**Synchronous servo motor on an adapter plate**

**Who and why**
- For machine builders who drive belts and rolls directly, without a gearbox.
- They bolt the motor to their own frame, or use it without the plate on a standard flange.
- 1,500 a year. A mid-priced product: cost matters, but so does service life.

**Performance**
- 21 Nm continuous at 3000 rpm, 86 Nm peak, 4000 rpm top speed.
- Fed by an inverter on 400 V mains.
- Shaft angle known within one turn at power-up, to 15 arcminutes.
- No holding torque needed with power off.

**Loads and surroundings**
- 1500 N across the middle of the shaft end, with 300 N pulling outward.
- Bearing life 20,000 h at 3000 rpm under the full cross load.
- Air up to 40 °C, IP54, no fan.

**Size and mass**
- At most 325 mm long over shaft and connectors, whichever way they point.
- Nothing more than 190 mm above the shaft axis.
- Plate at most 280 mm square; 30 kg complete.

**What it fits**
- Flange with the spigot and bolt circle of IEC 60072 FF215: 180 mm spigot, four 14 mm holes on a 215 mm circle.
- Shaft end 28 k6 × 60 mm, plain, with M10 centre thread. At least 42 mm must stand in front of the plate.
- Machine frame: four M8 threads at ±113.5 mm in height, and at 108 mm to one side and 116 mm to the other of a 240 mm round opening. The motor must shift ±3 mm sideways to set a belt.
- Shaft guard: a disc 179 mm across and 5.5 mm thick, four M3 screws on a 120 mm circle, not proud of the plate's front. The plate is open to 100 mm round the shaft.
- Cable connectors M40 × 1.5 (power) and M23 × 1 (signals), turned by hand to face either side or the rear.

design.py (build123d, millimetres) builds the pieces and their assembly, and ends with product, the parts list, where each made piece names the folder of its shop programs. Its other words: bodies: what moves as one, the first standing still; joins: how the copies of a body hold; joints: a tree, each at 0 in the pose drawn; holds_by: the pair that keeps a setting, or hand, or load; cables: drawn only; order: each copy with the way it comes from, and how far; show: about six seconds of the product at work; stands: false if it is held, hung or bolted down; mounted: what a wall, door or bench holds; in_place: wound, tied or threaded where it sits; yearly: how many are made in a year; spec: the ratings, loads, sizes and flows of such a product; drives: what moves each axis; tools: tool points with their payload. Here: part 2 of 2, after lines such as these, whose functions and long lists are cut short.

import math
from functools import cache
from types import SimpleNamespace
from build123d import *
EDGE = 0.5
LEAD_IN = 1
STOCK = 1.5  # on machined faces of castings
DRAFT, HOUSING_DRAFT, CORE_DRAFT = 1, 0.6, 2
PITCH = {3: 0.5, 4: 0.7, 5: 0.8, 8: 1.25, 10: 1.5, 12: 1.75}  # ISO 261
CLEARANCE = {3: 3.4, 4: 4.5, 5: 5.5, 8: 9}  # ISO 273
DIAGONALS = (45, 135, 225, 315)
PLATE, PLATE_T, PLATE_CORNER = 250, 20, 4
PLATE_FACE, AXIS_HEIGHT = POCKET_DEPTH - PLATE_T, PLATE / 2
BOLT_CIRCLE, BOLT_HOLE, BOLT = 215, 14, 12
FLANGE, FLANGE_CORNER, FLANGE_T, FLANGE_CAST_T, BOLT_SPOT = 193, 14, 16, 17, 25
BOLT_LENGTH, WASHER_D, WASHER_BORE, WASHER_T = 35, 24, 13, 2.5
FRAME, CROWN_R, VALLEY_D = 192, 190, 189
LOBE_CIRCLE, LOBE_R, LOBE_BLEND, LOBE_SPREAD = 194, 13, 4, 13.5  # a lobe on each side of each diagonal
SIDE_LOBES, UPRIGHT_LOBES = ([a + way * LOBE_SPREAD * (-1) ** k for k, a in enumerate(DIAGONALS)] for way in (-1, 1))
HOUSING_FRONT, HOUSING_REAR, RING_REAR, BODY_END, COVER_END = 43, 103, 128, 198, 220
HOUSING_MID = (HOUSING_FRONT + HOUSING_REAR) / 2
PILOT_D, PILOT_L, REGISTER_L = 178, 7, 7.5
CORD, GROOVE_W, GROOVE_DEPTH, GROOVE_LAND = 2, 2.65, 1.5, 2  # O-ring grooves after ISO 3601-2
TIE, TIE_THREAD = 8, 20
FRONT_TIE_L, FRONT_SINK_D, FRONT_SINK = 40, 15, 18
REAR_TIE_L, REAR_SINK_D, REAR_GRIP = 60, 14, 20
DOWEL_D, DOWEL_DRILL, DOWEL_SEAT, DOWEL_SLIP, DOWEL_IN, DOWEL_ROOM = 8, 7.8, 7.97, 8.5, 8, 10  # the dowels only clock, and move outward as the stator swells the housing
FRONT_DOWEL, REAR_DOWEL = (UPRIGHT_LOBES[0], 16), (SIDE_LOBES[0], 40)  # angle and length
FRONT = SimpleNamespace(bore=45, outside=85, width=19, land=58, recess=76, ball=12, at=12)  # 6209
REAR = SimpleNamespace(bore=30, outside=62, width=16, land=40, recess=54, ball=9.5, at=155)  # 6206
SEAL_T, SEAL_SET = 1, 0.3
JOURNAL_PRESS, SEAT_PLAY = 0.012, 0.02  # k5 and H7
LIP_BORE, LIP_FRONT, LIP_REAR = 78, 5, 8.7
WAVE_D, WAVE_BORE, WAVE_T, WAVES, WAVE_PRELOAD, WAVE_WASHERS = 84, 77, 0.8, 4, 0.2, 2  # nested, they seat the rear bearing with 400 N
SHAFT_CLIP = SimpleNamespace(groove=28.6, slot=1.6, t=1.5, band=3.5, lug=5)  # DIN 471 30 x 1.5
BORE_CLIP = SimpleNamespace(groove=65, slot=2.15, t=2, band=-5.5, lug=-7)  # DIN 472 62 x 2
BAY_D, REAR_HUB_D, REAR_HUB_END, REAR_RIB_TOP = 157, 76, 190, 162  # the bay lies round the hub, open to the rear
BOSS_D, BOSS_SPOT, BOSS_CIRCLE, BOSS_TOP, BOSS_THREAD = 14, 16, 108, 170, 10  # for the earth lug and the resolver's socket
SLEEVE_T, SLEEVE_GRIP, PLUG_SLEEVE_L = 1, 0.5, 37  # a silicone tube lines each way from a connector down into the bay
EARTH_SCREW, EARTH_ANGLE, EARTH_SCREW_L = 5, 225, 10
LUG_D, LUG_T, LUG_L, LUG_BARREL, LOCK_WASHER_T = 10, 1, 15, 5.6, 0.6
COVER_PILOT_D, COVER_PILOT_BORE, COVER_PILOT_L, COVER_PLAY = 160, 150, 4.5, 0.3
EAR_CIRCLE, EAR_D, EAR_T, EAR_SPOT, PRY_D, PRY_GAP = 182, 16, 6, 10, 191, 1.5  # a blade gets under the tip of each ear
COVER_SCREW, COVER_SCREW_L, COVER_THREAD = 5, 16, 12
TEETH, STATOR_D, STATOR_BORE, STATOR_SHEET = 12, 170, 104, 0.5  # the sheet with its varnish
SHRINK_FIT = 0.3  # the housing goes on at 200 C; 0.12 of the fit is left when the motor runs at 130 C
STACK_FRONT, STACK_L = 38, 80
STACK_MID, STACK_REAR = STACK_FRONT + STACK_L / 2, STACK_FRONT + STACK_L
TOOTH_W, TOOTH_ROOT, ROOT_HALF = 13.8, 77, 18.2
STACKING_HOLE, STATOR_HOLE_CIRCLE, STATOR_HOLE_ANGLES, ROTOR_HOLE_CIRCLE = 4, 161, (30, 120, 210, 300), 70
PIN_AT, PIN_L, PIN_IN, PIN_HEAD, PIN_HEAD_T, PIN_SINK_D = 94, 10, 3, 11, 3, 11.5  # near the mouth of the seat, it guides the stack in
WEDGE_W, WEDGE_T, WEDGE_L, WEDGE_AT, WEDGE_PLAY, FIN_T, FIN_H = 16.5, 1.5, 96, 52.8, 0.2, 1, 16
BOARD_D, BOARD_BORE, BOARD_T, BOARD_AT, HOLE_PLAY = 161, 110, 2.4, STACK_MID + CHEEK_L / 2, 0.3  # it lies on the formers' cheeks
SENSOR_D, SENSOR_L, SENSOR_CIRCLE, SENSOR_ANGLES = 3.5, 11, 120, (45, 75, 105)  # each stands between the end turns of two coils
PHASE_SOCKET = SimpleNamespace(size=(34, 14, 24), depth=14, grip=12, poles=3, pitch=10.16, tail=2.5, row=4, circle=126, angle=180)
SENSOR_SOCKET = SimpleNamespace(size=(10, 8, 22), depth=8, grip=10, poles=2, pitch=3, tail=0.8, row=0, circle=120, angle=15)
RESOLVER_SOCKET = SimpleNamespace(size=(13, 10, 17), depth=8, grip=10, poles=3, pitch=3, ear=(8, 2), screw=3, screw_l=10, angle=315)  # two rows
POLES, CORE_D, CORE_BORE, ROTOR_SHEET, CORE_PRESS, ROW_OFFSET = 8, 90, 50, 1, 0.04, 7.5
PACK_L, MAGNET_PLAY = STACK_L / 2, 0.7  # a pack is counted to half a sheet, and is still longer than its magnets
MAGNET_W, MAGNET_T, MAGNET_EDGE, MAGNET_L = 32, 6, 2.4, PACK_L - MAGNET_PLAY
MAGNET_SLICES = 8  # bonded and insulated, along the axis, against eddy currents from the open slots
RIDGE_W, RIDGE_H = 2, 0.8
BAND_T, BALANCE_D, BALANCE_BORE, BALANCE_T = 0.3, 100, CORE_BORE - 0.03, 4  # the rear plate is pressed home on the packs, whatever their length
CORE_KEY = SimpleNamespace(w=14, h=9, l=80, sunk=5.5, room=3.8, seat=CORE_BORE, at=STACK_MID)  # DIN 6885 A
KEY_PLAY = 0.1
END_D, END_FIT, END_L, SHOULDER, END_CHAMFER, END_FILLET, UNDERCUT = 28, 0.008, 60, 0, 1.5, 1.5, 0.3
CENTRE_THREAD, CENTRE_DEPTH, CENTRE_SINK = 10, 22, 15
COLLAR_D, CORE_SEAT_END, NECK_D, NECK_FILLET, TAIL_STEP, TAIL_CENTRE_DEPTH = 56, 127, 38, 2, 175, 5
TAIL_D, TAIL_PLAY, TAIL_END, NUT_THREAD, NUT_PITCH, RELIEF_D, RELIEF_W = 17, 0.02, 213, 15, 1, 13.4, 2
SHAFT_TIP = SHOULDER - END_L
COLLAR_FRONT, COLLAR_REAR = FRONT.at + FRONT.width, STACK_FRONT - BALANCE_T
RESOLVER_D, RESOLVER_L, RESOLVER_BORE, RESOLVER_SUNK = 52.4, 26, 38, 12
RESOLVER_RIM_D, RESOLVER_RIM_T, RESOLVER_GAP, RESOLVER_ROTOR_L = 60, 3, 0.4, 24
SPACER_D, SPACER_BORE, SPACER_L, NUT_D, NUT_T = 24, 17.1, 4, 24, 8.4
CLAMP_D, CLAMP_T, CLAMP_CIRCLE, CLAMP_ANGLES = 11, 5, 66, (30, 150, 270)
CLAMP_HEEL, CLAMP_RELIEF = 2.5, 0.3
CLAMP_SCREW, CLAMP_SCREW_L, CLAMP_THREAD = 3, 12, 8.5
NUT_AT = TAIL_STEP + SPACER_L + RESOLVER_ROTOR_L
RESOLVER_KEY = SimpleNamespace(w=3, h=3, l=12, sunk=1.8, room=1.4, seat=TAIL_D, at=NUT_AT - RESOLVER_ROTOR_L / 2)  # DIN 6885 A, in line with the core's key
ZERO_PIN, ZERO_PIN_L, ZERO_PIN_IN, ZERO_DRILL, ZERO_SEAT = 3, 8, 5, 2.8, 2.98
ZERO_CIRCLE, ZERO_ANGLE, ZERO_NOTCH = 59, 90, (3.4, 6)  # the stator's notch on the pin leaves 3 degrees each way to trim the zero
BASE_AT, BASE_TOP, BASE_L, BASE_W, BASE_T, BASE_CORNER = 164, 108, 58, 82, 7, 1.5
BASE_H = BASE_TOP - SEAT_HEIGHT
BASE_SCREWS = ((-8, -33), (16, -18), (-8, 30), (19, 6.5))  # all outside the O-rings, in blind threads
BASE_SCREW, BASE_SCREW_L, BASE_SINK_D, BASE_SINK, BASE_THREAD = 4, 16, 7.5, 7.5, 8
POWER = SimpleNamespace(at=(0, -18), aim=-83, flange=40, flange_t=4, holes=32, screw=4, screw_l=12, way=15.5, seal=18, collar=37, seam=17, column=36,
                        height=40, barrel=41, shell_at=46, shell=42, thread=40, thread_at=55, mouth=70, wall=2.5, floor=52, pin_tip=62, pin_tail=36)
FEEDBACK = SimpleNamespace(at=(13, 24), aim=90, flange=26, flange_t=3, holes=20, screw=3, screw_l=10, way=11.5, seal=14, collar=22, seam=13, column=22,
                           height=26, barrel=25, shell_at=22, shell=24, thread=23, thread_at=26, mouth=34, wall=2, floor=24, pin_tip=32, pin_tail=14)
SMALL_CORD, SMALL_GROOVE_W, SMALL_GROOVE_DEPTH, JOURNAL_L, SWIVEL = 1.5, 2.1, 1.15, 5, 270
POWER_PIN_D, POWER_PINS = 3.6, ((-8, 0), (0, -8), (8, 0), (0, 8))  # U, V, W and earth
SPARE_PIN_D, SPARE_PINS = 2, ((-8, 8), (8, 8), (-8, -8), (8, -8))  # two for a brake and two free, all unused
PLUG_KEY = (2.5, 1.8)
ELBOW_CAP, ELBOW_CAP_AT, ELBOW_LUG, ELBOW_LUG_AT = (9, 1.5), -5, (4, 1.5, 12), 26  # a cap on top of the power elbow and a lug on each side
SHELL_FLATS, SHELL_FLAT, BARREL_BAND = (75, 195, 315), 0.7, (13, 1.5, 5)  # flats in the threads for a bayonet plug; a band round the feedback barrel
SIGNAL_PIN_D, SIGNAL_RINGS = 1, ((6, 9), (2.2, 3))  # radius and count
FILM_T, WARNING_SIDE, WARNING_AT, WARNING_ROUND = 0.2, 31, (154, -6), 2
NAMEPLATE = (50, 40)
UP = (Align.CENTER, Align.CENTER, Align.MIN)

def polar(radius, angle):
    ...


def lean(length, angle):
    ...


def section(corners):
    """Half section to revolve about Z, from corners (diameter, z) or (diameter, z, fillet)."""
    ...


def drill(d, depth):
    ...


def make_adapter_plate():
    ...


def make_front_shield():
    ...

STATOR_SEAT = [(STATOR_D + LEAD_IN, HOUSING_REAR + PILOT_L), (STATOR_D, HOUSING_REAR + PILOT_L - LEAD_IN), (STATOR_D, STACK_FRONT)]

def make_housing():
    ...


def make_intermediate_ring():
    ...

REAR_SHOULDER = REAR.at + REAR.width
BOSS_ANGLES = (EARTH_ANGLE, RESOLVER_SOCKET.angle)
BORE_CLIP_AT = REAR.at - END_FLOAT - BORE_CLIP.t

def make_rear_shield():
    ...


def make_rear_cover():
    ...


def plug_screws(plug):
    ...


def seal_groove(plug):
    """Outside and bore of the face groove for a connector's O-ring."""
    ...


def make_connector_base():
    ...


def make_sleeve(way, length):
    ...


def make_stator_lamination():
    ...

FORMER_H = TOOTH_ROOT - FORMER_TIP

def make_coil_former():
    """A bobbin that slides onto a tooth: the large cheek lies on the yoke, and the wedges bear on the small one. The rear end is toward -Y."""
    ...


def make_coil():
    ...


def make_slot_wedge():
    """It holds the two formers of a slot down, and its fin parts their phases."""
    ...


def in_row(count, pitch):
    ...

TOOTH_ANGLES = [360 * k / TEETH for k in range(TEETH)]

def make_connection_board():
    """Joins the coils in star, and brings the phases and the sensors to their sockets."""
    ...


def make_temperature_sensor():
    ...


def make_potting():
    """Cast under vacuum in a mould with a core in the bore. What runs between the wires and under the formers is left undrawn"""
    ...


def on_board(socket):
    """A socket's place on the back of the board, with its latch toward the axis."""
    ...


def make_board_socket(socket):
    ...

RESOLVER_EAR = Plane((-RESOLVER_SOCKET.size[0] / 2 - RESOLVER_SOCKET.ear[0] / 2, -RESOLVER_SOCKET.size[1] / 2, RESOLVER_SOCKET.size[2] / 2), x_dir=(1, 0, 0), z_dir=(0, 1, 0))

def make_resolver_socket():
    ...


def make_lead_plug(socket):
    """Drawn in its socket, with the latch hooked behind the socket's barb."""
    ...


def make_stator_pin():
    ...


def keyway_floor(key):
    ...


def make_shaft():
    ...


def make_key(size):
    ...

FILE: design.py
def make_rotor_lamination():
    """The poles stand half the row offset off the keyway, so the second row is the same sheet turned over."""
    with BuildPart() as sheet:
        with BuildSketch():
            Circle(CORE_D / 2)
            with PolarLocations(CORE_D / 2, POLES, 180 / POLES + ROW_OFFSET / 2):
                Rectangle(2 * RIDGE_H, RIDGE_W)
            Circle(CORE_BORE / 2, mode=Mode.SUBTRACT)
            Rectangle(CORE_BORE / 2 + CORE_KEY.room, CORE_KEY.w + KEY_PLAY, align=(Align.MIN, Align.CENTER), mode=Mode.SUBTRACT)
            with PolarLocations(ROTOR_HOLE_CIRCLE / 2, 4):
                Circle(STACKING_HOLE / 2, mode=Mode.SUBTRACT)
        extrude(amount=ROTOR_SHEET)
    return sheet.part


def make_magnet():
    side = math.sqrt(CORE_D ** 2 - MAGNET_W ** 2) / 2
    with BuildPart() as magnet:
        with BuildSketch():
            with BuildLine():
                seat = ThreePointArc((side, -MAGNET_W / 2), (CORE_D / 2, 0), (side, MAGNET_W / 2))
                crown = ThreePointArc((side + MAGNET_EDGE, -MAGNET_W / 2), (CORE_D / 2 + MAGNET_T, 0), (side + MAGNET_EDGE, MAGNET_W / 2))
                Line(seat @ 0, crown @ 0)
                Line(seat @ 1, crown @ 1)
            make_face()
        extrude(amount=MAGNET_L, dir=(0, 0, 1))
    return magnet.part


def plain_ring(outside, bore, length, edge=0):
    """A ring on z = 0; edge chamfers both ends of the bore."""
    with BuildPart() as ring:
        with BuildSketch():
            Circle(outside / 2)
            Circle(bore / 2, mode=Mode.SUBTRACT)
        extrude(amount=length)
        if edge:
            chamfer(ring.edges().filter_by(GeomType.CIRCLE).group_by(SortBy.RADIUS)[0], edge)
    return ring.part


def make_rotor_band():
    return plain_ring(CORE_D + 2 * (MAGNET_T + BAND_T), CORE_D + 2 * MAGNET_T, STACK_L)


def make_balancing_plate():
    return plain_ring(BALANCE_D, BALANCE_BORE, BALANCE_T, EDGE)


def make_resolver_spacer():
    return plain_ring(SPACER_D, SPACER_BORE, SPACER_L, EDGE)


def make_inner_ring(size):
    with BuildPart() as ring:
        add(plain_ring(size.land, size.bore, size.width, LEAD_IN))
        with Locations((0, 0, size.width / 2)):
            Torus((size.bore + size.outside) / 4, size.ball / 2 + 0.03, mode=Mode.SUBTRACT)
    return ring.part


def make_outer_ring(size):
    """With the room of the balls and cage, which runs in the inner ring's groove, and a recess for the seal on each side."""
    deep = SEAL_T + SEAL_SET
    with BuildPart() as ring:
        revolve(section([(size.recess, 0), (size.outside, 0, LEAD_IN), (size.outside, size.width, LEAD_IN), (size.recess, size.width), (size.recess, size.width - deep),
                         (size.land + 0.1, size.width - deep), (size.land + 0.1, deep), (size.recess, deep)]), Axis.Z)
        with Locations((0, 0, size.width / 2)):
            Torus((size.bore + size.outside) / 4, size.ball / 2)
    return ring.part


def make_bearing_seal(size):
    return plain_ring(size.recess, size.land + 0.1, SEAL_T)


def make_wave_washer():
    swing = (FRONT.at - LIP_REAR + WAVE_PRELOAD - WAVE_WASHERS * WAVE_T) / 2
    rims = [Edge.make_spline([(*polar(d / 2, a), swing * (1 + math.cos(math.radians(WAVES * a)))) for a in range(5, 360, 5)]) for d in (WAVE_BORE, WAVE_D)]
    with BuildPart() as washer:
        extrude(Face.make_surface_from_curves(*rims), WAVE_T, dir=(0, 0, 1))
    return washer.part


def make_circlip(size):
    """Band and lugs stand outward from the groove's root on a shaft, and inward in a bore."""
    with BuildPart() as clip:
        with BuildSketch():
            radii = sorted((size.groove / 2, size.groove / 2 + size.band))
            Circle(radii[1])
            Circle(radii[0], mode=Mode.SUBTRACT)
            lugs = [polar(size.groove / 2 + size.lug * 0.55, a) for a in (-14, 14)]
            with Locations(*lugs):
                Circle(abs(size.lug) * 0.45)
                Circle(1, mode=Mode.SUBTRACT)
            Polygon((0, 0), polar(size.groove, -7), polar(size.groove, 7), align=None, mode=Mode.SUBTRACT)
        extrude(amount=size.t)
    return clip.part


def make_resolver_stator():
    with BuildPart() as stator:
        add(plain_ring(RESOLVER_D, RESOLVER_BORE, RESOLVER_L))
        with Locations((0, 0, RESOLVER_SUNK)):
            add(plain_ring(RESOLVER_RIM_D, RESOLVER_BORE, RESOLVER_RIM_T))
        with Locations(Rot(0, 0, ZERO_ANGLE) * Pos(ZERO_CIRCLE / 2, 0, RESOLVER_SUNK)):
            Box(*ZERO_NOTCH, RESOLVER_RIM_T, align=UP, mode=Mode.SUBTRACT)
    return stator.part


def make_resolver_rotor():
    with BuildPart() as rotor:
        add(plain_ring(RESOLVER_BORE - 2 * RESOLVER_GAP, TAIL_D, RESOLVER_ROTOR_L, EDGE))
        Box(TAIL_D / 2 + RESOLVER_KEY.room, RESOLVER_KEY.w + SEAT_PLAY, RESOLVER_ROTOR_L, align=(Align.MIN, Align.CENTER, Align.MIN), mode=Mode.SUBTRACT)
    return rotor.part


def make_lock_nut():
    with BuildPart() as nut:
        add(plain_ring(NUT_D, NUT_THREAD, NUT_T))
        with PolarLocations(NUT_D / 2, 4):
            Box(4, 4, NUT_T, align=UP, mode=Mode.SUBTRACT)
    return nut.part


def make_servo_clamp():
    """Bears on its heel and on the resolver's rim only."""
    with BuildPart() as clamp:
        add(plain_ring(CLAMP_D, CLEARANCE[CLAMP_SCREW], CLAMP_T))
        with Locations((-CLAMP_CIRCLE / 2, 0, 0)):
            Cylinder(RESOLVER_RIM_D / 2 + 0.2, RESOLVER_RIM_T, align=UP, mode=Mode.SUBTRACT)
        with Locations((-CLAMP_HEEL, 0, 0)):
            Box(CLAMP_D, CLAMP_D, CLAMP_RELIEF, align=UP, mode=Mode.SUBTRACT)
    return clamp.part


def make_earth_lug():
    with BuildPart() as lug:
        with BuildSketch():
            Circle(LUG_D / 2)
            Rectangle(LUG_L / 2 + 1, LUG_BARREL - 1, align=(Align.MIN, Align.CENTER))
            Circle(CLEARANCE[EARTH_SCREW] / 2, mode=Mode.SUBTRACT)
        extrude(amount=LUG_T)
        with BuildSketch(Plane.YZ.offset(LUG_L / 2)):
            with Locations((0, LUG_BARREL / 2 + 0.1)):
                Circle(LUG_BARREL / 2)
        extrude(amount=LUG_L / 2)
    return lug.part


def make_toothed_washer():
    with BuildPart() as washer:
        add(plain_ring(LUG_D, EARTH_SCREW + 0.3, LOCK_WASHER_T))
        with PolarLocations(LUG_D / 2, 8):
            Box(2, 1.5, LOCK_WASHER_T, align=UP, mode=Mode.SUBTRACT)
    return washer.part


def make_plug_flange(plug):
    journal = plug.column - 2 * plug.wall
    with BuildPart() as flange:
        with BuildSketch():
            RectangleRounded(plug.flange, plug.flange, (plug.flange - plug.holes) / 2)
            with GridLocations(plug.holes, plug.holes, 2, 2):
                Circle(CLEARANCE[plug.screw] / 2, mode=Mode.SUBTRACT)
        extrude(amount=plug.flange_t)
        revolve(section([(0, 0), (plug.collar, 0), (plug.collar, plug.seam - 4), (plug.collar - 1, plug.seam - 3.5), (plug.collar - 1, plug.seam - 2.5), (plug.collar, plug.seam - 2),
                         (plug.collar, plug.seam), (journal - 0.1, plug.seam), (journal - 0.1, plug.seam + JOURNAL_L), (0, plug.seam + JOURNAL_L)]), Axis.Z)
        revolve(section([(0, 0), (plug.way, 0), (plug.way, plug.flange_t), (journal - 3, plug.seam), (journal - 3, plug.seam + JOURNAL_L), (0, plug.seam + JOURNAL_L)]), Axis.Z, mode=Mode.SUBTRACT)
        add(plain_ring(*seal_groove(plug), SMALL_GROOVE_DEPTH), mode=Mode.SUBTRACT)
    return flange.part


def along_barrel(plug, distance):
    return Plane.YZ.offset(distance).shift_origin((distance, 0, plug.height))


def make_power_elbow():
    plug = POWER
    top = plug.height + plug.barrel / 2
    with BuildPart() as elbow:
        with Locations((0, 0, plug.seam)):
            Cylinder(plug.column / 2, top - 1 - plug.seam, align=UP)
        fillet(elbow.edges().sort_by(Axis.Z)[-1], plug.wall)
        with Locations(along_barrel(plug, 0)):
            add(barrel_body(plug))
        with Locations(along_barrel(plug, plug.shell_at / 2)):
            Cylinder(plug.barrel / 2 + 0.4, 6, align=UP)
        with Locations((ELBOW_CAP_AT, 0, top - 1)):
            Cylinder(ELBOW_CAP[0] / 2, ELBOW_CAP[1], align=UP)
        with Locations((ELBOW_LUG_AT, 0, plug.height)):
            Box(ELBOW_LUG[0], plug.barrel + 2 * ELBOW_LUG[1], ELBOW_LUG[2])
        with Locations((0, 0, plug.seam)):
            Cylinder(plug.column / 2 - plug.wall, top - 2 * plug.wall - plug.seam, align=UP, mode=Mode.SUBTRACT)
        with Locations(along_barrel(plug, 0)):
            Cylinder(plug.column / 2 - plug.wall - 1, plug.shell_at, align=UP, mode=Mode.SUBTRACT)
    return elbow.part


def barrel_body(plug):
    """The barrel, which grows out of the column."""
    with BuildPart() as barrel:
        revolve(section([(0, -plug.column / 4), (plug.column * 0.7, -plug.column / 4), (plug.barrel, plug.column / 4, plug.column / 2), (plug.barrel, plug.shell_at), (0, plug.shell_at)]), Axis.Z)
    return barrel.part


def make_feedback_elbow():
    plug = FEEDBACK
    with BuildPart() as elbow:
        with Locations((0, 0, plug.seam)):
            Cylinder(plug.column / 2, plug.height - plug.seam, align=UP)
        with Locations(along_barrel(plug, 0)):
            add(domed_barrel(plug.barrel, plug.shell_at))
            with Locations((0, 0, BARREL_BAND[0])):
                Cylinder((plug.barrel + BARREL_BAND[1]) / 2, BARREL_BAND[2], align=UP)
            add(domed_barrel(plug.column - 2 * plug.wall + 1, plug.shell_at), mode=Mode.SUBTRACT)
        with Locations((0, 0, plug.seam)):
            Cylinder(plug.column / 2 - plug.wall, plug.height - plug.seam, align=UP, mode=Mode.SUBTRACT)
    return elbow.part


def domed_barrel(d, length):
    with BuildPart() as barrel:
        revolve(section([(0, -d / 2), (d, -d / 2, d / 2 - 1), (d, length), (0, length)]), Axis.Z)
    return barrel.part


def insert_size(plug):
    return plug.thread - 4


def make_plug_shell(plug):
    with BuildPart() as shell:
        revolve(section([(insert_size(plug), plug.shell_at), (plug.shell, plug.shell_at), (plug.shell, plug.thread_at - 1.5), (plug.thread - 1.5, plug.thread_at - 1),
                         (plug.thread - 1.5, plug.thread_at), (plug.thread, plug.thread_at + EDGE), (plug.thread, plug.mouth - LEAD_IN), (plug.thread - 2 * LEAD_IN, plug.mouth),
                         (insert_size(plug), plug.mouth)]), Axis.Z)
        with Locations(*[Rot(0, 0, a) * Pos(plug.thread / 2, 0, plug.thread_at) for a in SHELL_FLATS]):
            Box(2 * SHELL_FLAT, plug.thread, plug.mouth - plug.thread_at, align=UP, mode=Mode.SUBTRACT)
    return shell.part


SIGNAL_PINS = [polar(radius, 360 * k / count) for radius, count in SIGNAL_RINGS for k in range(count)]


def make_plug_insert(plug, pins):
    outside, inside = insert_size(plug), plug.column - 2 * plug.wall - 2
    with BuildPart() as insert:
        revolve(section([(0, plug.pin_tail + 4), (inside, plug.pin_tail + 4), (inside, plug.shell_at), (outside, plug.shell_at), (outside, plug.mouth - LEAD_IN),
                         (outside - 2, plug.mouth - LEAD_IN), (outside - 2, plug.floor), (0, plug.floor)]), Axis.Z)
        with Locations((0, outside / 2 - 1, plug.floor)):
            Box(*PLUG_KEY, plug.pin_tip - plug.floor, align=UP)
        for d, places in pins:
            with Locations(*[(x, y, plug.mouth) for x, y in places]):
                drill(d, plug.mouth)
    return insert.part


def make_contact(plug, d):
    with BuildPart() as pin:
        revolve(section([(0, plug.pin_tail), (d, plug.pin_tail), (d, plug.pin_tip, 0.4 * d), (0, plug.pin_tip)]), Axis.Z)
    return pin.part


def crown_film(side, parting, end, draft):
    """A film on the drafted crown of the side +X (1) or -X (-1), from a casting's parting plane to a station."""
    length = abs(end - parting)
    with BuildPart() as film:
        with Locations(Plane((side * (FRAME / 2 - CROWN_R), 0, parting), x_dir=(0, 1, 0), z_dir=(0, 0, end - parting))):
            for radius, mode in ((CROWN_R + FILM_T, Mode.ADD), (CROWN_R, Mode.SUBTRACT)):
                Cone(radius, radius - lean(length, draft), length, align=UP, mode=mode)
    return film.part


def make_warning_label():
    with BuildPart() as label:
        add(crown_film(-1, RING_REAR - STOCK, BODY_END, DRAFT))
        with BuildSketch(Plane((0, WARNING_AT[1], WARNING_AT[0]), x_dir=(0, 0, 1), z_dir=(-1, 0, 0))) as shape:
            RegularPolygon(WARNING_SIDE / math.sqrt(3), 3, rotation=90)
            fillet(shape.vertices(), WARNING_ROUND)
        extrude(amount=FRAME, mode=Mode.INTERSECT)
    return label.part


def make_nameplate():
    with BuildPart() as label:
        add(crown_film(1, HOUSING_REAR + STOCK, HOUSING_FRONT, HOUSING_DRAFT))
        with BuildSketch(Plane((0, 0, HOUSING_MID), x_dir=(0, 0, 1), z_dir=(1, 0, 0))):
            RectangleRounded(*NAMEPLATE, WARNING_ROUND)
        extrude(amount=FRAME, mode=Mode.INTERSECT)
    return label.part


def make_cap_screw(d, length):
    """ISO 4762."""
    head, key = {3: (5.5, 2.5), 4: (7, 3), 5: (8.5, 4), 8: (13, 6), 12: (18, 10)}[d]
    tip = min(0.6, 0.12 * d)
    with BuildPart() as screw:
        revolve(section([(0, -length), (d - 2 * tip, -length), (d, tip - length), (d, 0), (head, 0), (head, 0.9 * d), (head - 0.18 * d, d), (0, d)]), Axis.Z)
        with BuildSketch(Plane.XY.offset(d)):
            RegularPolygon(key / 2, 6, major_radius=False)
        extrude(amount=-0.55 * d, mode=Mode.SUBTRACT)
    return screw.part


def make_dowel(d, length):
    """ISO 2338."""
    with BuildPart() as dowel:
        Cylinder(d / 2, length, align=UP)
        chamfer(dowel.edges().filter_by(GeomType.CIRCLE), d / 10)
    return dowel.part


def make_o_ring(bore, cord):
    with BuildPart() as ring:
        Torus((bore + cord) / 2, cord / 2)
    return ring.part


# Places in the product
MOTOR = Pos(0, 0, AXIS_HEIGHT) * Plane.YZ.location
BASE = Pos(BASE_AT, 0, AXIS_HEIGHT + BASE_TOP)
OVER = Rot(180, 0, 0)
STATOR_SHEETS, ROTOR_SHEETS = round(STACK_L / STATOR_SHEET), round(STACK_L / ROTOR_SHEET)
SEAL_AT = GROOVE_LAND + GROOVE_W / 2


def on_axis(station, angle=0):
    return MOTOR * Pos(0, 0, station) * Rot(0, 0, angle)


def on_circle(circle, angle, station):
    return on_axis(station, angle) * Pos(circle / 2, 0, 0)


def magnet_seats(first):
    """Row and angle of every second pole."""
    return [(row, 360 * k / POLES + ROW_OFFSET * (0.5 - row)) for row in (0, 1) for k in range(first, POLES, 2)]


EARTH_PLACE, SOCKET_BOSS = (on_circle(BOSS_CIRCLE, a, BOSS_TOP) for a in BOSS_ANGLES)
PHASE_PLACE, SENSOR_PLACE, RESOLVER_PLACE = MOTOR * on_board(PHASE_SOCKET), MOTOR * on_board(SENSOR_SOCKET), SOCKET_BOSS * RESOLVER_EAR.location.inverse()


def swivel(plug):
    return BASE * Pos(*plug.at) * Rot(0, 0, plug.aim)


def barrel(plug):
    return swivel(plug) * along_barrel(plug, 0).location


if __name__ == "__main__":
    stator_lamination, rotor_lamination, coil, former, wedge = make_stator_lamination(), make_rotor_lamination(), make_coil(), make_coil_former(), make_slot_wedge()
    magnet, balancing_plate, sensor, clamp = make_magnet(), make_balancing_plate(), make_temperature_sensor(), make_servo_clamp()
    front_seal, rear_seal, body_seal = make_bearing_seal(FRONT), make_bearing_seal(REAR), make_o_ring(PILOT_D - 2 * GROOVE_DEPTH, CORD)
    power_pin, spare_pin, signal_pin = make_contact(POWER, POWER_PIN_D), make_contact(POWER, SPARE_PIN_D), make_contact(FEEDBACK, SIGNAL_PIN_D)
    washer, wave_washer, screw = plain_ring(WASHER_D, WASHER_BORE, WASHER_T), make_wave_washer(), cache(make_cap_screw)
    radial = Plane(origin=(0, 0, 0), x_dir=(0, 1, 0), z_dir=(1, 0, 0)).location
    assembly = Compound(children=[
        MOTOR * make_adapter_plate(),  # Adapter plate-1
        MOTOR * make_front_shield(),  # Front shield-1
        MOTOR * make_housing(),  # Housing-1
        MOTOR * make_intermediate_ring(),  # Intermediate ring-1
        MOTOR * make_rear_shield(),  # Rear shield-1
        MOTOR * make_rear_cover(),  # Rear cover-1
        BASE * make_connector_base(),  # Connector base-1
        BASE * Pos(*POWER.at, -PLUG_SLEEVE_L) * make_sleeve(POWER.way, PLUG_SLEEVE_L),  # Power sleeve-1
        BASE * Pos(*FEEDBACK.at, -PLUG_SLEEVE_L) * make_sleeve(FEEDBACK.way, PLUG_SLEEVE_L),  # Feedback sleeve-1
        *[on_axis(STACK_FRONT + k * STATOR_SHEET) * stator_lamination for k in range(STATOR_SHEETS)],  # Stator lamination
        *[on_circle(2 * TOOTH_ROOT, a, STACK_MID) * radial * OVER * former for a in TOOTH_ANGLES],  # Coil former
        *[on_axis(STACK_MID, a) * coil for a in TOOTH_ANGLES],  # Coil
        *[on_circle(2 * WEDGE_AT, a + 180 / TEETH, STACK_MID) * radial * wedge for a in TOOTH_ANGLES],  # Slot wedge
        on_axis(BOARD_AT) * make_connection_board(),  # Connection board-1
        *[on_circle(SENSOR_CIRCLE, a, BOARD_AT) * sensor for a in SENSOR_ANGLES],  # Temperature sensor
        MOTOR * make_potting(),  # Potting-1
        PHASE_PLACE * make_board_socket(PHASE_SOCKET),  # Phase socket-1
        PHASE_PLACE * make_lead_plug(PHASE_SOCKET),  # Phase plug-1
        SENSOR_PLACE * make_board_socket(SENSOR_SOCKET),  # Sensor socket-1
        SENSOR_PLACE * make_lead_plug(SENSOR_SOCKET),  # Sensor plug-1
        RESOLVER_PLACE * make_resolver_socket(),  # Resolver socket-1
        RESOLVER_PLACE * make_lead_plug(RESOLVER_SOCKET),  # Resolver plug-1
        SOCKET_BOSS * Pos(0, 0, RESOLVER_SOCKET.ear[1]) * screw(RESOLVER_SOCKET.screw, RESOLVER_SOCKET.screw_l),  # Socket screw-1
        MOTOR * make_shaft(),  # Shaft-1
        MOTOR * keyway_floor(CORE_KEY).location * make_key(CORE_KEY),  # Key-1
        MOTOR * keyway_floor(RESOLVER_KEY).location * make_key(RESOLVER_KEY),  # Resolver key-1
        *[on_axis(STACK_FRONT + k * ROTOR_SHEET) * (Pos(0, 0, ROTOR_SHEET) * OVER if k >= ROTOR_SHEETS / 2 else Pos()) * rotor_lamination for k in range(ROTOR_SHEETS)],  # Rotor lamination
        *[on_axis(STACK_FRONT + row * PACK_L + MAGNET_PLAY / 2, a) * magnet for row, a in magnet_seats(0)],  # North magnet
        *[on_axis(STACK_FRONT + row * PACK_L + MAGNET_PLAY / 2, a) * magnet for row, a in magnet_seats(1)],  # South magnet
        on_axis(STACK_FRONT) * make_rotor_band(),  # Rotor band-1
        *[on_axis(z) * balancing_plate for z in (COLLAR_REAR, STACK_REAR)],  # Balancing plate
        on_axis(FRONT.at) * make_inner_ring(FRONT),  # Front bearing inner ring-1
        on_axis(FRONT.at) * make_outer_ring(FRONT),  # Front bearing outer ring-1
        *[on_axis(FRONT.at + z) * front_seal for z in (SEAL_SET, FRONT.width - SEAL_SET - SEAL_T)],  # Front bearing seal
        *[on_axis(LIP_REAR - WAVE_PRELOAD / 2 + k * WAVE_T) * wave_washer for k in range(WAVE_WASHERS)],  # Wave washer
        on_axis(REAR.at) * make_inner_ring(REAR),  # Rear bearing inner ring-1
        on_axis(REAR.at) * make_outer_ring(REAR),  # Rear bearing outer ring-1
        *[on_axis(REAR.at + z) * rear_seal for z in (SEAL_SET, REAR.width - SEAL_SET - SEAL_T)],  # Rear bearing seal
        on_axis(BORE_CLIP_AT, 90) * make_circlip(BORE_CLIP),  # Bore circlip-1
        on_axis(REAR_SHOULDER, 90) * make_circlip(SHAFT_CLIP),  # Shaft circlip-1
        on_axis(TAIL_STEP) * make_resolver_spacer(),  # Resolver spacer-1
        on_axis(TAIL_STEP + SPACER_L) * make_resolver_rotor(),  # Resolver rotor-1
        on_axis(NUT_AT) * make_lock_nut(),  # Lock nut-1
        on_axis(REAR_HUB_END - RESOLVER_SUNK) * make_resolver_stator(),  # Resolver stator-1
        on_circle(ZERO_CIRCLE, ZERO_ANGLE, REAR_HUB_END - ZERO_PIN_IN) * make_dowel(ZERO_PIN, ZERO_PIN_L),  # Resolver pin-1
        *[on_circle(CLAMP_CIRCLE, a, REAR_HUB_END) * clamp for a in CLAMP_ANGLES],  # Servo clamp
        *[on_circle(CLAMP_CIRCLE, a, REAR_HUB_END + CLAMP_T) * screw(CLAMP_SCREW, CLAMP_SCREW_L) for a in CLAMP_ANGLES],  # Clamp screw
        EARTH_PLACE * Rot(0, 0, -120) * make_earth_lug(),  # Earth lug-1
        EARTH_PLACE * Pos(0, 0, LUG_T) * make_toothed_washer(),  # Toothed washer-1
        EARTH_PLACE * Pos(0, 0, LUG_T + LOCK_WASHER_T) * screw(EARTH_SCREW, EARTH_SCREW_L),  # Earth screw-1
        *[on_axis(z) * body_seal for z in (HOUSING_FRONT - SEAL_AT, HOUSING_REAR + SEAL_AT, RING_REAR + SEAL_AT)],  # Body O-ring
        on_axis(BODY_END - GROOVE_DEPTH / 2) * make_o_ring(COVER_PILOT_D, CORD),  # Cover O-ring-1
        on_circle(LOBE_CIRCLE, FRONT_DOWEL[0], HOUSING_FRONT + DOWEL_IN) * OVER * make_dowel(DOWEL_D, FRONT_DOWEL[1]),  # Front dowel-1
        on_circle(LOBE_CIRCLE, REAR_DOWEL[0], HOUSING_REAR - DOWEL_IN) * make_dowel(DOWEL_D, REAR_DOWEL[1]),  # Rear dowel-1
        on_circle(STATOR_D - 2 * PIN_IN, 270, PIN_AT) * radial * make_stator_pin(),  # Stator pin-1
        *[on_circle(LOBE_CIRCLE, a, FRONT_SINK) * OVER * screw(TIE, FRONT_TIE_L) for a in SIDE_LOBES],  # Front screw
        *[on_circle(LOBE_CIRCLE, a, RING_REAR + REAR_GRIP) * screw(TIE, REAR_TIE_L) for a in UPRIGHT_LOBES],  # Rear screw
        *[on_circle(EAR_CIRCLE, a, BODY_END + EAR_T) * screw(COVER_SCREW, COVER_SCREW_L) for a in SIDE_LOBES],  # Cover screw
        *[on_circle(BOLT_CIRCLE, a, FLANGE_T) * washer for a in DIAGONALS],  # Plate washer
        *[on_circle(BOLT_CIRCLE, a, FLANGE_T + WASHER_T) * screw(BOLT, BOLT_LENGTH) for a in DIAGONALS],  # Plate screw
        *[BASE * Pos(*at, -BASE_SINK) * screw(BASE_SCREW, BASE_SCREW_L) for at in BASE_SCREWS],  # Base screw
        BASE * Pos(*POWER.at) * make_plug_flange(POWER),  # Power flange-1
        swivel(POWER) * make_power_elbow(),  # Power elbow-1
        barrel(POWER) * make_plug_shell(POWER),  # Power shell-1
        barrel(POWER) * make_plug_insert(POWER, ((POWER_PIN_D, POWER_PINS), (SPARE_PIN_D, SPARE_PINS))),  # Power insert-1
        *[barrel(POWER) * Pos(*at) * power_pin for at in POWER_PINS],  # Power pin
        *[barrel(POWER) * Pos(*at) * spare_pin for at in SPARE_PINS],  # Spare pin
        *[BASE * Pos(*POWER.at, z + SMALL_GROOVE_DEPTH / 2) * make_o_ring(POWER.seal, SMALL_CORD) for z in (0, -BASE_H)],  # Power O-ring
        *[BASE * Pos(*at, POWER.flange_t) * screw(POWER.screw, POWER.screw_l) for at in plug_screws(POWER)],  # Power screw
        BASE * Pos(*FEEDBACK.at) * make_plug_flange(FEEDBACK),  # Feedback flange-1
        swivel(FEEDBACK) * make_feedback_elbow(),  # Feedback elbow-1
        barrel(FEEDBACK) * make_plug_shell(FEEDBACK),  # Feedback shell-1
        barrel(FEEDBACK) * make_plug_insert(FEEDBACK, ((SIGNAL_PIN_D, SIGNAL_PINS),)),  # Feedback insert-1
        *[barrel(FEEDBACK) * Pos(*at) * signal_pin for at in SIGNAL_PINS],  # Signal pin
        *[BASE * Pos(*FEEDBACK.at, z + SMALL_GROOVE_DEPTH / 2) * make_o_ring(FEEDBACK.seal, SMALL_CORD) for z in (0, -BASE_H)],  # Feedback O-ring
        *[BASE * Pos(*at, FEEDBACK.flange_t) * screw(FEEDBACK.screw, FEEDBACK.screw_l) for at in plug_screws(FEEDBACK)],  # Feedback screw
        MOTOR * make_warning_label(),  # Warning label-1
        MOTOR * make_nameplate(),  # Nameplate-1
    ])


def copies(name, count):
    return [f"{name}-{k + 1}" for k in range(count)]

def spot(place, point=(0, 0, 0), way=None, body="frame"):
    """A point of a cable, given in the frame of a place."""
    at = (place * Pos(*point)).position
    return [body, list(at), *([list((place * Pos(*(Vector(point) + Vector(way).normalized()))).position - at)] if way else [])]


def cable(d, colour, *through):
    return {"d": d, "finish": f"{colour} rubber", "through": list(through)}


PHASE_WIRE, SIGNAL_WIRE = 3.6, 1.2  # ETFE leads of 4 and 0.25 mm2, both for 600 V
RESOLVER_EXIT = 240  # angle at which the leads leave the resolver's stator
BACK, FORTH, CLOCKWISE, ANTICLOCKWISE = (0, 0, 1), (0, 0, -1), (0, -1, 0), (0, 1, 0)


def in_bay(radius, angle, station, way):
    return spot(on_circle(2 * radius, angle, station), way=way)


def plug_back(place, socket, x, y=0, way=BACK):
    return spot(place, (x, y, socket.size[2] + socket.grip), way)


def to_pin(plug, pin, body, spread):
    """Up through shield, base and swivel, and round into the tail of a contact."""
    across, high = pin
    lane = (-high * spread, across * spread)
    return [spot(swivel(plug), (*lane, -PLUG_SLEEVE_L), (0, 0, 1)), spot(swivel(plug), (*lane, plug.flange_t), (0, 0, 1)),
            spot(swivel(plug), (*lane, plug.seam + 2), (0, 0, 1), body), spot(barrel(plug), (*pin, plug.pin_tail), BACK, body)]


def phase_lead(k, colour):
    """From the plug in a loop round the bay, which takes the swivel's twist."""
    radius = PHASE_SOCKET.circle / 2 + (k - 1) * (PHASE_WIRE + 1)
    return cable(PHASE_WIRE, colour, plug_back(PHASE_PLACE, PHASE_SOCKET, in_row(PHASE_SOCKET.poles, PHASE_SOCKET.pitch)[k]),
                 in_bay(radius, 158 + 4 * k, REAR_HUB_END + 4 * k, CLOCKWISE), in_bay(radius - 8, 126, BOSS_TOP + 2 * k, (0, -1, -0.8)),
                 *to_pin(POWER, POWER_PINS[k], "power connector", 0.55))


def resolver_leads(k, colour):
    """From the resolver to its plug, and on from the socket to the receptacle."""
    x, y = in_row(RESOLVER_SOCKET.poles, RESOLVER_SOCKET.pitch)[k // 2], in_row(2, RESOLVER_SOCKET.pitch)[k % 2]
    return [cable(SIGNAL_WIRE, colour, spot(on_circle(RESOLVER_D, RESOLVER_EXIT, BODY_END + 2), (0, -x / 2, y / 2), (1, 0, 0)),
                  in_bay(60 + x, RESOLVER_EXIT + 15, REAR_HUB_END + y, (0.3, 1, -1)), plug_back(RESOLVER_PLACE, RESOLVER_SOCKET, x, y, FORTH)),
            cable(SIGNAL_WIRE, colour, spot(RESOLVER_PLACE, (x, y, 0), FORTH), in_bay(68 + x / 2, 0, REAR_HUB_END + y / 2, ANTICLOCKWISE),
                  in_bay(58 + x / 2, 50, REAR_HUB_END - 8 + y / 2, ANTICLOCKWISE), *to_pin(FEEDBACK, SIGNAL_PINS[(0, 1, 3, 4, 5, 6)[k]], "feedback connector", 0.55))]


def sensor_lead(k, pin):
    return cable(SIGNAL_WIRE, "white", plug_back(SENSOR_PLACE, SENSOR_SOCKET, in_row(2, SENSOR_SOCKET.pitch)[k]), in_bay(50 + 2 * k, 35, REAR_HUB_END - 6, ANTICLOCKWISE),
                 in_bay(50 + 2 * k, 55, REAR_HUB_END - 12, ANTICLOCKWISE), *to_pin(FEEDBACK, SIGNAL_PINS[pin], "feedback connector", 0.55))


def hole(d, start, end, pitch=None):
    return {"male": False, "d": d, "pitch": pitch or PITCH[d], "from": list(start), "to": list(end)}


def made(folder, material, finish, **more):
    return {"folder": folder, "material": material, "finish": finish, **more}


def bought(name, material, finish, **more):
    return {"bought": name, "material": material, "finish": finish, **more}


def put(names, way, travel):
    return {"put": [names] if isinstance(names, str) else names, "from": list(way), "travel": travel}


def from_bore(name, angle):
    """Carried into the bore from the rear, then pushed outward onto its tooth."""
    return {"put": [name], "path": [[0, *polar(-1.6 * FORMER_H, angle)], [2 * STACK_L, 0, 0]]}


def stacked(name, sheets):
    return {"group": name, "steps": [{"put": sheets[:1]}, *[put(sheet, FROM_REAR, 10) for sheet in sheets[1:]]]}


def beside_barrel(name, plug):
    return [{"put": [copy], "path": [[0, 0, plug.screw_l + 0.2], [math.copysign(40, at[0] - plug.at[0]), 0, 0]]} for copy, at in zip(copies(name, 4), plug_screws(plug))]


BLACK, DARK_STEEL, SEAL_RED, INSERT_RED = "#17191b paint", "blackened steel", "#a8321e rubber", "#c8441a plastic"
FRONT_BEARING, REAR_BEARING = "ball bearing 6209-2RS C3 45x85x19, FKM seals", "ball bearing 6206-2RS C3 30x62x16, FKM seals"
RESOLVER = "brushless resolver size 21, 2 poles, 7 V 4 kHz, ratio 0.3"
POWER_PLUG, FEEDBACK_PLUG = "M40 angled swivel receptacle, 8 poles, 630 V 70 A", "M23 angled swivel receptacle, 12 poles, 160 V 7 A"
MAGNET = f"laminated NdFeB arc magnet N45UH {MAGNET_W} x {MAGNET_L:g} x {MAGNET_T}, in {MAGNET_SLICES} slices, epoxy coated, magnetised through its thickness"
STATOR, CORE, SENSORS = copies("Stator lamination", STATOR_SHEETS), copies("Rotor lamination", ROTOR_SHEETS), copies("Temperature sensor", len(SENSOR_ANGLES))
PACKS = CORE[:ROTOR_SHEETS // 2], CORE[ROTOR_SHEETS // 2:]
MAGNETS = dict(zip(copies("North magnet", POLES) + copies("South magnet", POLES), magnet_seats(0) + magnet_seats(1)))
COILS, FORMERS, WEDGES = copies("Coil", TEETH), copies("Coil former", TEETH), copies("Slot wedge", TEETH)
POWER_HEAD = ["Power elbow-1", "Power shell-1", "Power insert-1", *copies("Power pin", 4), *copies("Spare pin", 4)]
FEEDBACK_HEAD = ["Feedback elbow-1", "Feedback shell-1", "Feedback insert-1", *copies("Signal pin", len(SIGNAL_PINS))]
SEATED_SHEETS = math.ceil((STATOR_SEAT[1][1] + SHRINK_FIT - STACK_FRONT) / STATOR_SHEET)  # the others stand out into the intermediate ring
FROM_FRONT, FROM_REAR, FROM_ABOVE = (-1, 0, 0), (1, 0, 0), (0, 0, 1)
RATED_NM, PEAK_NM, RATED_RPM, TOP_RPM = 21, 86, 3000, 4000
STATOR_STEEL, ROTOR_STEEL = "electrical steel M400-50A", "electrical steel M800-100A"
STATOR_STRIP, ROTOR_STRIP = (f"{steel}, EN 10106, fully annealed, bonding varnish on both sides" for steel in (STATOR_STEEL, ROTOR_STEEL))

product = {
    "name": "Synchronous servo motor, 192 frame, on an adapter plate",
    "yearly": 1500,
    "pieces": {
        "Adapter plate": made("adapter_plate", "aluminium 6061-T6", "aluminium"),
        "Front shield": made("front_shield", "aluminium A356", BLACK),  # all five castings are heat treated to T6 before they are machined
        "Housing": made("housing", "aluminium A356", BLACK),
        "Intermediate ring": made("intermediate_ring", "aluminium A356", BLACK),
        "Rear shield": made("rear_shield", "aluminium A356", BLACK),
        "Rear cover": made("rear_cover", "aluminium A356", BLACK),
        "Connector base": made("connector_base", "aluminium 6061-T6", BLACK),
        "Stator lamination": made("stator_lamination", STATOR_STEEL, "steel"),  # bonding varnish on both sides insulates the sheets
        "Coil former": made("coil_former", "PPS-GF40", "#c9b78f plastic"),
        "Coil": made("coil", "copper", "copper"),  # enamelled wire of class 200, wound under tension straight onto its former
        "Connection board": made("connection_board", "FR4", "green plastic"),
        "Slot wedge": made("slot_wedge", "PPS-GF40", "#c9b78f plastic"),
        "Shaft": made("shaft", "steel C45", "steel", threads=[{**hole(NUT_THREAD, (0, 0, NUT_AT + 1), (0, 0, TAIL_END), NUT_PITCH), "male": True}]),
        "Rotor lamination": made("rotor_lamination", "steel DC01", "steel"),
        "Balancing plate": made("balancing_plate", "stainless steel 304", "stainless steel"),
        "Resolver spacer": made("resolver_spacer", "stainless steel 303", "stainless steel"),
        "North magnet": bought(f"{MAGNET}, north on the crown", "steel", "dark grey paint", grams=46),
        "South magnet": bought(f"{MAGNET}, south on the crown", "steel", "light grey paint", grams=46),
        "Rotor band": bought("glass fibre banding tape 0.1, three layers in epoxy", "fabric", "#b9b47c plastic", grams=15),
        "Key": bought("parallel key DIN 6885 A 14x9x80", "steel", "steel"),
        "Resolver key": bought("parallel key DIN 6885 A 3x3x12", "steel", "steel"),
        "Temperature sensor": bought("winding temperature sensor in a double sleeve, reinforced insulation 4 kV: one KTY83-110, two PTC 150 C", "PPS-GF40", "white plastic"),  # one shape for both kinds
        "Potting": bought("epoxy potting resin, mineral filled, class H, 1 W/mK", "resin", "#5a3a22 plastic", grams=650),
        "Phase socket": bought("keyed board socket, 3 poles, pitch 10.16, 1000 V 76 A, 150 C", "PPS-GF40", "black plastic", grams=14),
        "Phase plug": bought("keyed latching plug with crimp contacts, 3 poles, pitch 10.16, 1000 V 76 A, 150 C", "PPS-GF40", "white plastic", grams=18),
        "Sensor socket": bought("keyed board socket, 2 poles, pitch 3, 150 C", "PPS-GF40", "black plastic"),
        "Sensor plug": bought("keyed latching plug with crimp contacts, 2 poles, pitch 3, 150 C", "PPS-GF40", "white plastic"),
        "Resolver socket": bought("keyed socket with crimp contacts and a screw ear, 6 poles, pitch 3, 150 C", "PPS-GF40", "black plastic"),
        "Resolver plug": bought("keyed latching plug with crimp contacts, 6 poles, pitch 3, 150 C", "PPS-GF40", "white plastic"),
        "Front bearing inner ring": bought(FRONT_BEARING, "steel", "steel", grams=130),
        "Front bearing outer ring": bought(FRONT_BEARING, "steel", "steel", grams=280),
        "Front bearing seal": bought(FRONT_BEARING, "rubber FKM", SEAL_RED, grams=5),
        "Rear bearing inner ring": bought(REAR_BEARING, "steel", "steel", grams=60),
        "Rear bearing outer ring": bought(REAR_BEARING, "steel", "steel", grams=134),
        "Rear bearing seal": bought(REAR_BEARING, "rubber FKM", SEAL_RED, grams=3),
        "Wave washer": bought("wave washer for an 85 bearing, 84 x 77 x 0.8, free height 5, 200 N at 2.5", "spring steel", DARK_STEEL, flexible=True),
        "Shaft circlip": bought("circlip DIN 471 30x1.5", "spring steel", DARK_STEEL, flexible=True),
        "Bore circlip": bought("circlip DIN 472 62x2", "spring steel", DARK_STEEL, flexible=True),
        "Resolver stator": bought(RESOLVER, "steel", "steel", grams=200),
        "Resolver rotor": bought(RESOLVER, "steel", "steel", grams=110),
        "Lock nut": bought("slotted lock nut with nylon ring GUK M15x1", "steel", "zinc steel", threads=[hole(NUT_THREAD, (0, 0, 0), (0, 0, NUT_T), NUT_PITCH)]),
        "Servo clamp": bought("servo clamp for M3, step 3", "steel", "zinc steel"),
        "Earth lug": bought("ring cable lug DIN 46234 5-6", "copper", "tin"),
        "Toothed washer": bought("toothed washer DIN 6797 A 5.3", "spring steel", "zinc steel"),
        "Power sleeve": bought("silicone tube 16 x 14", "silicone", "white rubber"),
        "Feedback sleeve": bought("silicone tube 12 x 10", "silicone", "white rubber"),
        "Power flange": bought(POWER_PLUG, "zinc", BLACK),
        "Power elbow": bought(POWER_PLUG, "zinc", BLACK),
        "Power shell": bought(POWER_PLUG, "brass", "nickel"),
        "Power insert": bought(POWER_PLUG, "PA6-GF30 V0", INSERT_RED),
        "Power pin": bought(POWER_PLUG, "brass", "silver"),
        "Spare pin": bought(POWER_PLUG, "brass", "silver"),
        "Feedback flange": bought(FEEDBACK_PLUG, "zinc", BLACK),
        "Feedback elbow": bought(FEEDBACK_PLUG, "zinc", BLACK),
        "Feedback shell": bought(FEEDBACK_PLUG, "brass", "nickel"),
        "Feedback insert": bought(FEEDBACK_PLUG, "PA6-GF30 V0", "black plastic"),
        "Signal pin": bought(FEEDBACK_PLUG, "brass", "gold"),
        "Warning label": bought("adhesive label, hot surface, triangle 30", "PET", "#e8b018 plastic"),
        "Nameplate": bought("adhesive nameplate 50 x 40, polyester", "PET", "#c9cbcc plastic"),
        "Body O-ring": {"bought": f"ORING {PILOT_D - 2 * GROOVE_DEPTH:g}x{CORD}", "material": "rubber FKM"},
        "Cover O-ring": {"bought": f"ORING {COVER_PILOT_D}x{CORD}", "material": "rubber FKM"},
        "Power O-ring": {"bought": f"ORING {POWER.seal}x{SMALL_CORD}", "material": "rubber FKM"},
        "Feedback O-ring": {"bought": f"ORING {FEEDBACK.seal}x{SMALL_CORD}", "material": "rubber FKM"},
        "Front dowel": {"bought": f"ISO2338 {DOWEL_D}x{FRONT_DOWEL[1]}"},
        "Rear dowel": {"bought": f"ISO2338 {DOWEL_D}x{REAR_DOWEL[1]}"},
        "Stator pin": bought(f"headed dowel pin {DOWEL_D} m6 x {PIN_L}", "steel", "steel"),
        "Resolver pin": {"bought": f"ISO2338 {ZERO_PIN}x{ZERO_PIN_L}"},
        "Socket screw": {"bought": f"ISO4762 M{RESOLVER_SOCKET.screw}x{RESOLVER_SOCKET.screw_l}"},
        "Plate washer": {"bought": f"ISO7089 M{BOLT}"},
        "Plate screw": {"bought": f"ISO4762 M{BOLT}x{BOLT_LENGTH}", "finish": DARK_STEEL},
        "Front screw": {"bought": f"ISO4762 M{TIE}x{FRONT_TIE_L}", "finish": DARK_STEEL},
        "Rear screw": {"bought": f"ISO4762 M{TIE}x{REAR_TIE_L}", "finish": DARK_STEEL},
        "Cover screw": {"bought": f"ISO4762 M{COVER_SCREW}x{COVER_SCREW_L}", "finish": DARK_STEEL},
        "Base screw": {"bought": f"ISO4762 M{BASE_SCREW}x{BASE_SCREW_L}", "finish": DARK_STEEL},
        "Power screw": {"bought": f"ISO4762 M{POWER.screw}x{POWER.screw_l}", "finish": DARK_STEEL},
        "Feedback screw": {"bought": f"ISO4762 M{FEEDBACK.screw}x{FEEDBACK.screw_l}", "finish": DARK_STEEL},
        "Clamp screw": {"bought": f"ISO4762 M{CLAMP_SCREW}x{CLAMP_SCREW_L}"},
        "Earth screw": {"bought": f"ISO4762 M{EARTH_SCREW}x{EARTH_SCREW_L}"},
    },
    "bodies": {
        "frame": ["Adapter plate-1"],
        "rotor": ["Shaft-1", "Key-1", "Resolver key-1", *CORE, *MAGNETS, "Rotor band-1", *copies("Balancing plate", 2), "Front bearing inner ring-1",
                  "Rear bearing inner ring-1", "Shaft circlip-1", "Resolver spacer-1", "Resolver rotor-1", "Lock nut-1"],
        "power connector": POWER_HEAD,
        "feedback connector": FEEDBACK_HEAD,
    },
    "joins": [  # every screw is also locked with thread-locking adhesive
        *[[a, b, "glue"] for pack in (STATOR, *PACKS) for a, b in zip(pack, pack[1:])],  # bonding varnish, baked under pressure
        *[[sheet, "Housing-1", "press"] for sheet in STATOR[:SEATED_SHEETS]],  # shrunk in
        *[[piece, "Connection board-1", "solder"] for piece in (*COILS, *SENSORS, "Phase socket-1", "Sensor socket-1")],
        *[["Potting-1", piece, "glue"] for piece in (STATOR[0], STATOR[-1], *FORMERS, *WEDGES, "Connection board-1")],
        *[[coil, former, "linked"] for coil, former in zip(COILS, FORMERS)],  # wire wound on its spool; the resin runs in between
        *[[piece, "Shaft-1", "press"] for piece in (*CORE, *copies("Balancing plate", 2), "Front bearing inner ring-1", "Rear bearing inner ring-1")],
        *[[magnet, PACKS[row][ROTOR_SHEETS // 4], "glue"] for magnet, (row, _) in MAGNETS.items()],  # to all sheets under it
        *[["Rotor band-1", magnet, "glue"] for magnet in MAGNETS],
        ["Front dowel-1", "Housing-1", "press"], ["Rear dowel-1", "Housing-1", "press"], ["Stator pin-1", "Housing-1", "press"], ["Resolver pin-1", "Rear shield-1", "press"],
        ["Power sleeve-1", "Connector base-1", "press"], ["Feedback sleeve-1", "Connector base-1", "press"],
        *[[f"{name} plug-1", f"{name} socket-1", "snap"] for name in ("Phase", "Sensor", "Resolver")],
        ["Warning label-1", "Rear shield-1", "glue"], ["Nameplate-1", "Housing-1", "glue"],
    ],
    "joints": [
        {"name": "shaft", "type": "hinge", "on": "frame", "moves": "rotor", "at": [STACK_MID, 0, AXIS_HEIGHT], "axis": [1, 0, 0]},
        {"name": "power swivel", "type": "hinge", "on": "frame", "moves": "power connector", "at": spot(swivel(POWER), (0, 0, POWER.seam))[1], "axis": [0, 0, 1],
         "range": [-159, SWIVEL - 159], "holds_by": ["Power flange-1", "Power elbow-1"]},
        {"name": "feedback swivel", "type": "hinge", "on": "frame", "moves": "feedback connector", "at": spot(swivel(FEEDBACK), (0, 0, FEEDBACK.seam))[1], "axis": [0, 0, 1],
         "range": [-152, SWIVEL - 152], "holds_by": ["Feedback flange-1", "Feedback elbow-1"]},
    ],
    "drives": [{"joint": "shaft", "by": ["Coil-1", "North magnet-1"], "rated": RATED_NM, "peak": PEAK_NM, "speed": 6 * TOP_RPM, "brake": False}],
    "tools": [{"on": "Shaft-1", "at": [SHOULDER - END_L / 2, 0, AXIS_HEIGHT], "payload_kg": 150}],
    #   M40 contacts U, V, W -> 4 mm2 leads -> phase plug -> connection board -> four coils in series a phase -> star point. Contact PE -> earth lead -> lug in the bay.
    # Resolver: the inverter gives 7 V, 4 kHz, 70 mA on M23 contacts 1 and 2, and reads cosine on 4 and 5, sine on 6 and 7, all through the resolver's plug.
    # Temperature: the inverter drives 1 mA through the three sensors in series, on M23 contacts 11 and 12 and the sensor plug. There is no brake or fan.
    #   Two sleeves and the resin part each sensor from the winding, and its copper on the board keeps 6 from live copper. Power leads run on the bay's near side, signals on the far side.
    "cables": [
        *[phase_lead(k, colour) for k, colour in enumerate(("black", "blue", "red"))],
        cable(PHASE_WIRE, "#8fae1b", spot(EARTH_PLACE * Rot(0, 0, -120), (LUG_L, 0, LUG_BARREL / 2), (1, 0, 0)), in_bay(45, 180, BOSS_TOP + 2, CLOCKWISE),
              in_bay(45, 130, BOSS_TOP - 3, CLOCKWISE), *to_pin(POWER, POWER_PINS[3], "power connector", 0.55)),
        *[lead for k, colour in enumerate(("white", "grey", "red", "black", "yellow", "blue")) for lead in resolver_leads(k, colour)],
        sensor_lead(0, 10), sensor_lead(1, 11),
    ],
    "order": [
        *[{"group": f"pole {k + 1}", "steps": [{"put": [former]}, {"put": [coil], "in_place": "wound"}]} for k, (former, coil) in enumerate(zip(FORMERS, COILS))],
        {"group": "board", "steps": [{"put": ["Connection board-1"]}, put(SENSORS, FROM_FRONT, 10), put(["Phase socket-1", "Sensor socket-1"], FROM_REAR, 10)]},
        stacked("stack", STATOR), stacked("front pack", PACKS[0]), stacked("rear pack", PACKS[1]),
        {"group": "stator", "steps": [
            {"put": ["@stack"]}, *[from_bore(f"@pole {k + 1}", angle) for k, angle in enumerate(TOOTH_ANGLES)],
            put(WEDGES, FROM_REAR, 120), put("@board", FROM_REAR, 30), {"put": ["Potting-1"], "in_place": "poured"}]},
        {"group": "rotor", "steps": [
            {"put": ["Shaft-1"]}, put("Balancing plate-1", FROM_REAR, 190), put("Key-1", (0, 1, 0), 40),
            put("@front pack", FROM_REAR, 190), put("@rear pack", FROM_REAR, 150), put("Balancing plate-2", FROM_REAR, 120),
            *[put(magnet, (0, *polar(1, angle)), 20) for magnet, (_, angle) in MAGNETS.items()],
            {"put": ["Rotor band-1"], "in_place": "wound"},
            put(["Front bearing inner ring-1", "Front bearing outer ring-1", *copies("Front bearing seal", 2)], FROM_FRONT, 100)]},
        {"group": "rear end", "steps": [
            {"put": ["Rear shield-1"]}, put("Resolver pin-1", FROM_REAR, 20),
            put(["Rear bearing inner ring-1", "Rear bearing outer ring-1", *copies("Rear bearing seal", 2)], FROM_FRONT, 60),
            put("Bore circlip-1", FROM_FRONT, 50), put("@rotor", FROM_FRONT, 100), put("Shaft circlip-1", FROM_REAR, 50)]},
        {"group": "front end", "steps": [{"put": ["Front shield-1"]}, *[put(washer, FROM_REAR, 40) for washer in copies("Wave washer", WAVE_WASHERS)]]},
        {"put": ["Housing-1"]}, put("Stator pin-1", (0, 0, -1), 20), put("@stator", FROM_REAR, 100),
        put(["Body O-ring-1", "Front dowel-1"], FROM_FRONT, 30), put("@front end", FROM_FRONT, 40), put(copies("Front screw", 4), FROM_FRONT, 60),
        put(["Body O-ring-2", "Rear dowel-1"], FROM_REAR, 70), put("Intermediate ring-1", FROM_REAR, 70), put("Body O-ring-3", FROM_REAR, 40),
        # The motor stands on its spigot in a fixture, and the rotor comes down between centres, so that its band never touches the bore.
        # Both bearings are in their seats before the centres let go, and the stator's sockets pass straight through the wall.
        put("@rear end", FROM_REAR, 230), put(copies("Rear screw", 4), FROM_REAR, 120),
        put("Resolver spacer-1", FROM_REAR, 50), {"put": ["Resolver key-1"], "path": [[0, RESOLVER_KEY.h, 0], [40, 0, 0]]},
        put(["Resolver rotor-1", "Resolver stator-1"], FROM_REAR, 50), put("Lock nut-1", FROM_REAR, 20),
        put(copies("Servo clamp", 3), FROM_REAR, 30), put(copies("Clamp screw", 3), FROM_REAR, 30),
        put(["Power O-ring-2", "Feedback O-ring-2"], FROM_ABOVE, 10), put("Connector base-1", FROM_ABOVE, 20), put(copies("Base screw", 4), FROM_ABOVE, 30),
        put(["Power sleeve-1", "Feedback sleeve-1"], FROM_ABOVE, 40),
        put(["Power O-ring-1", "Feedback O-ring-1"], FROM_ABOVE, 10),
        # Each receptacle comes with its leads, which drop straight into the open bay; their crimp contacts click into the housings there.
        put(["Feedback flange-1", *FEEDBACK_HEAD], FROM_ABOVE, 20), *beside_barrel("Feedback screw", FEEDBACK),
        put(["Power flange-1", *POWER_HEAD], FROM_ABOVE, 50), *beside_barrel("Power screw", POWER),
        put("Earth lug-1", FROM_REAR, 40), put("Toothed washer-1", FROM_REAR, 40), put("Earth screw-1", FROM_REAR, 40),
        put("Resolver socket-1", FROM_REAR, 40), put("Socket screw-1", FROM_REAR, 40), put(["Phase plug-1", "Sensor plug-1"], FROM_REAR, 50),
        {"put": ["Resolver plug-1"], "path": [[0, *polar(RESOLVER_SOCKET.depth + 2, RESOLVER_SOCKET.angle - 90)], [40, 0, 0]]},
        # With the rotor locked by direct current from U to V and W, the resolver's stator is trimmed to zero and clamped; then the cover goes on.
        put("Cover O-ring-1", FROM_REAR, 30), put("Rear cover-1", FROM_REAR, 30), put(copies("Cover screw", 4), FROM_REAR, 40),
        put("Warning label-1", (0, -1, 0), 10), put("Nameplate-1", (0, 1, 0), 10),
        put("Adapter plate-1", FROM_FRONT, 80), put(copies("Plate washer", 4), FROM_REAR, 190), put(copies("Plate screw", 4), FROM_REAR, 220),
    ],
    "show": [{"move": {"shaft": 90}, "seconds": 0.8}, {"move": {"shaft": -90}, "seconds": 1}, {"move": {"shaft": 1080}, "seconds": 2.4, "steady": True},
             {"move": {"power swivel": -140, "feedback swivel": -90}, "seconds": 1}, {"move": {"power swivel": 0, "feedback swivel": 0}, "seconds": 1}],
    "stands": False,
    "mounted": ["Adapter plate-1"],
    "spec": {
        "size": [COVER_END - SHAFT_TIP, PLATE, None], "grams": 25700,
        "volts": 400, "watts": round(RATED_NM * RATED_RPM * math.pi / 30, -2), "ip": 54,
        "mates": [["Front shield-1", f"PCD {BOLT_CIRCLE}"], ["Shaft-1", f"M{CENTRE_THREAD}"]],
        "loads": [{"on": "Shaft-1", "newtons": 1500, "way": [0, 0, -1], "at": [SHOULDER - END_L / 2, 0, AXIS_HEIGHT]}, {"joint": "shaft", "newton_metres": PEAK_NM},
                  {"on": "Shaft-1", "newtons": 300, "way": [-1, 0, 0], "at": [SHAFT_TIP, 0, AXIS_HEIGHT]}],
    },
}
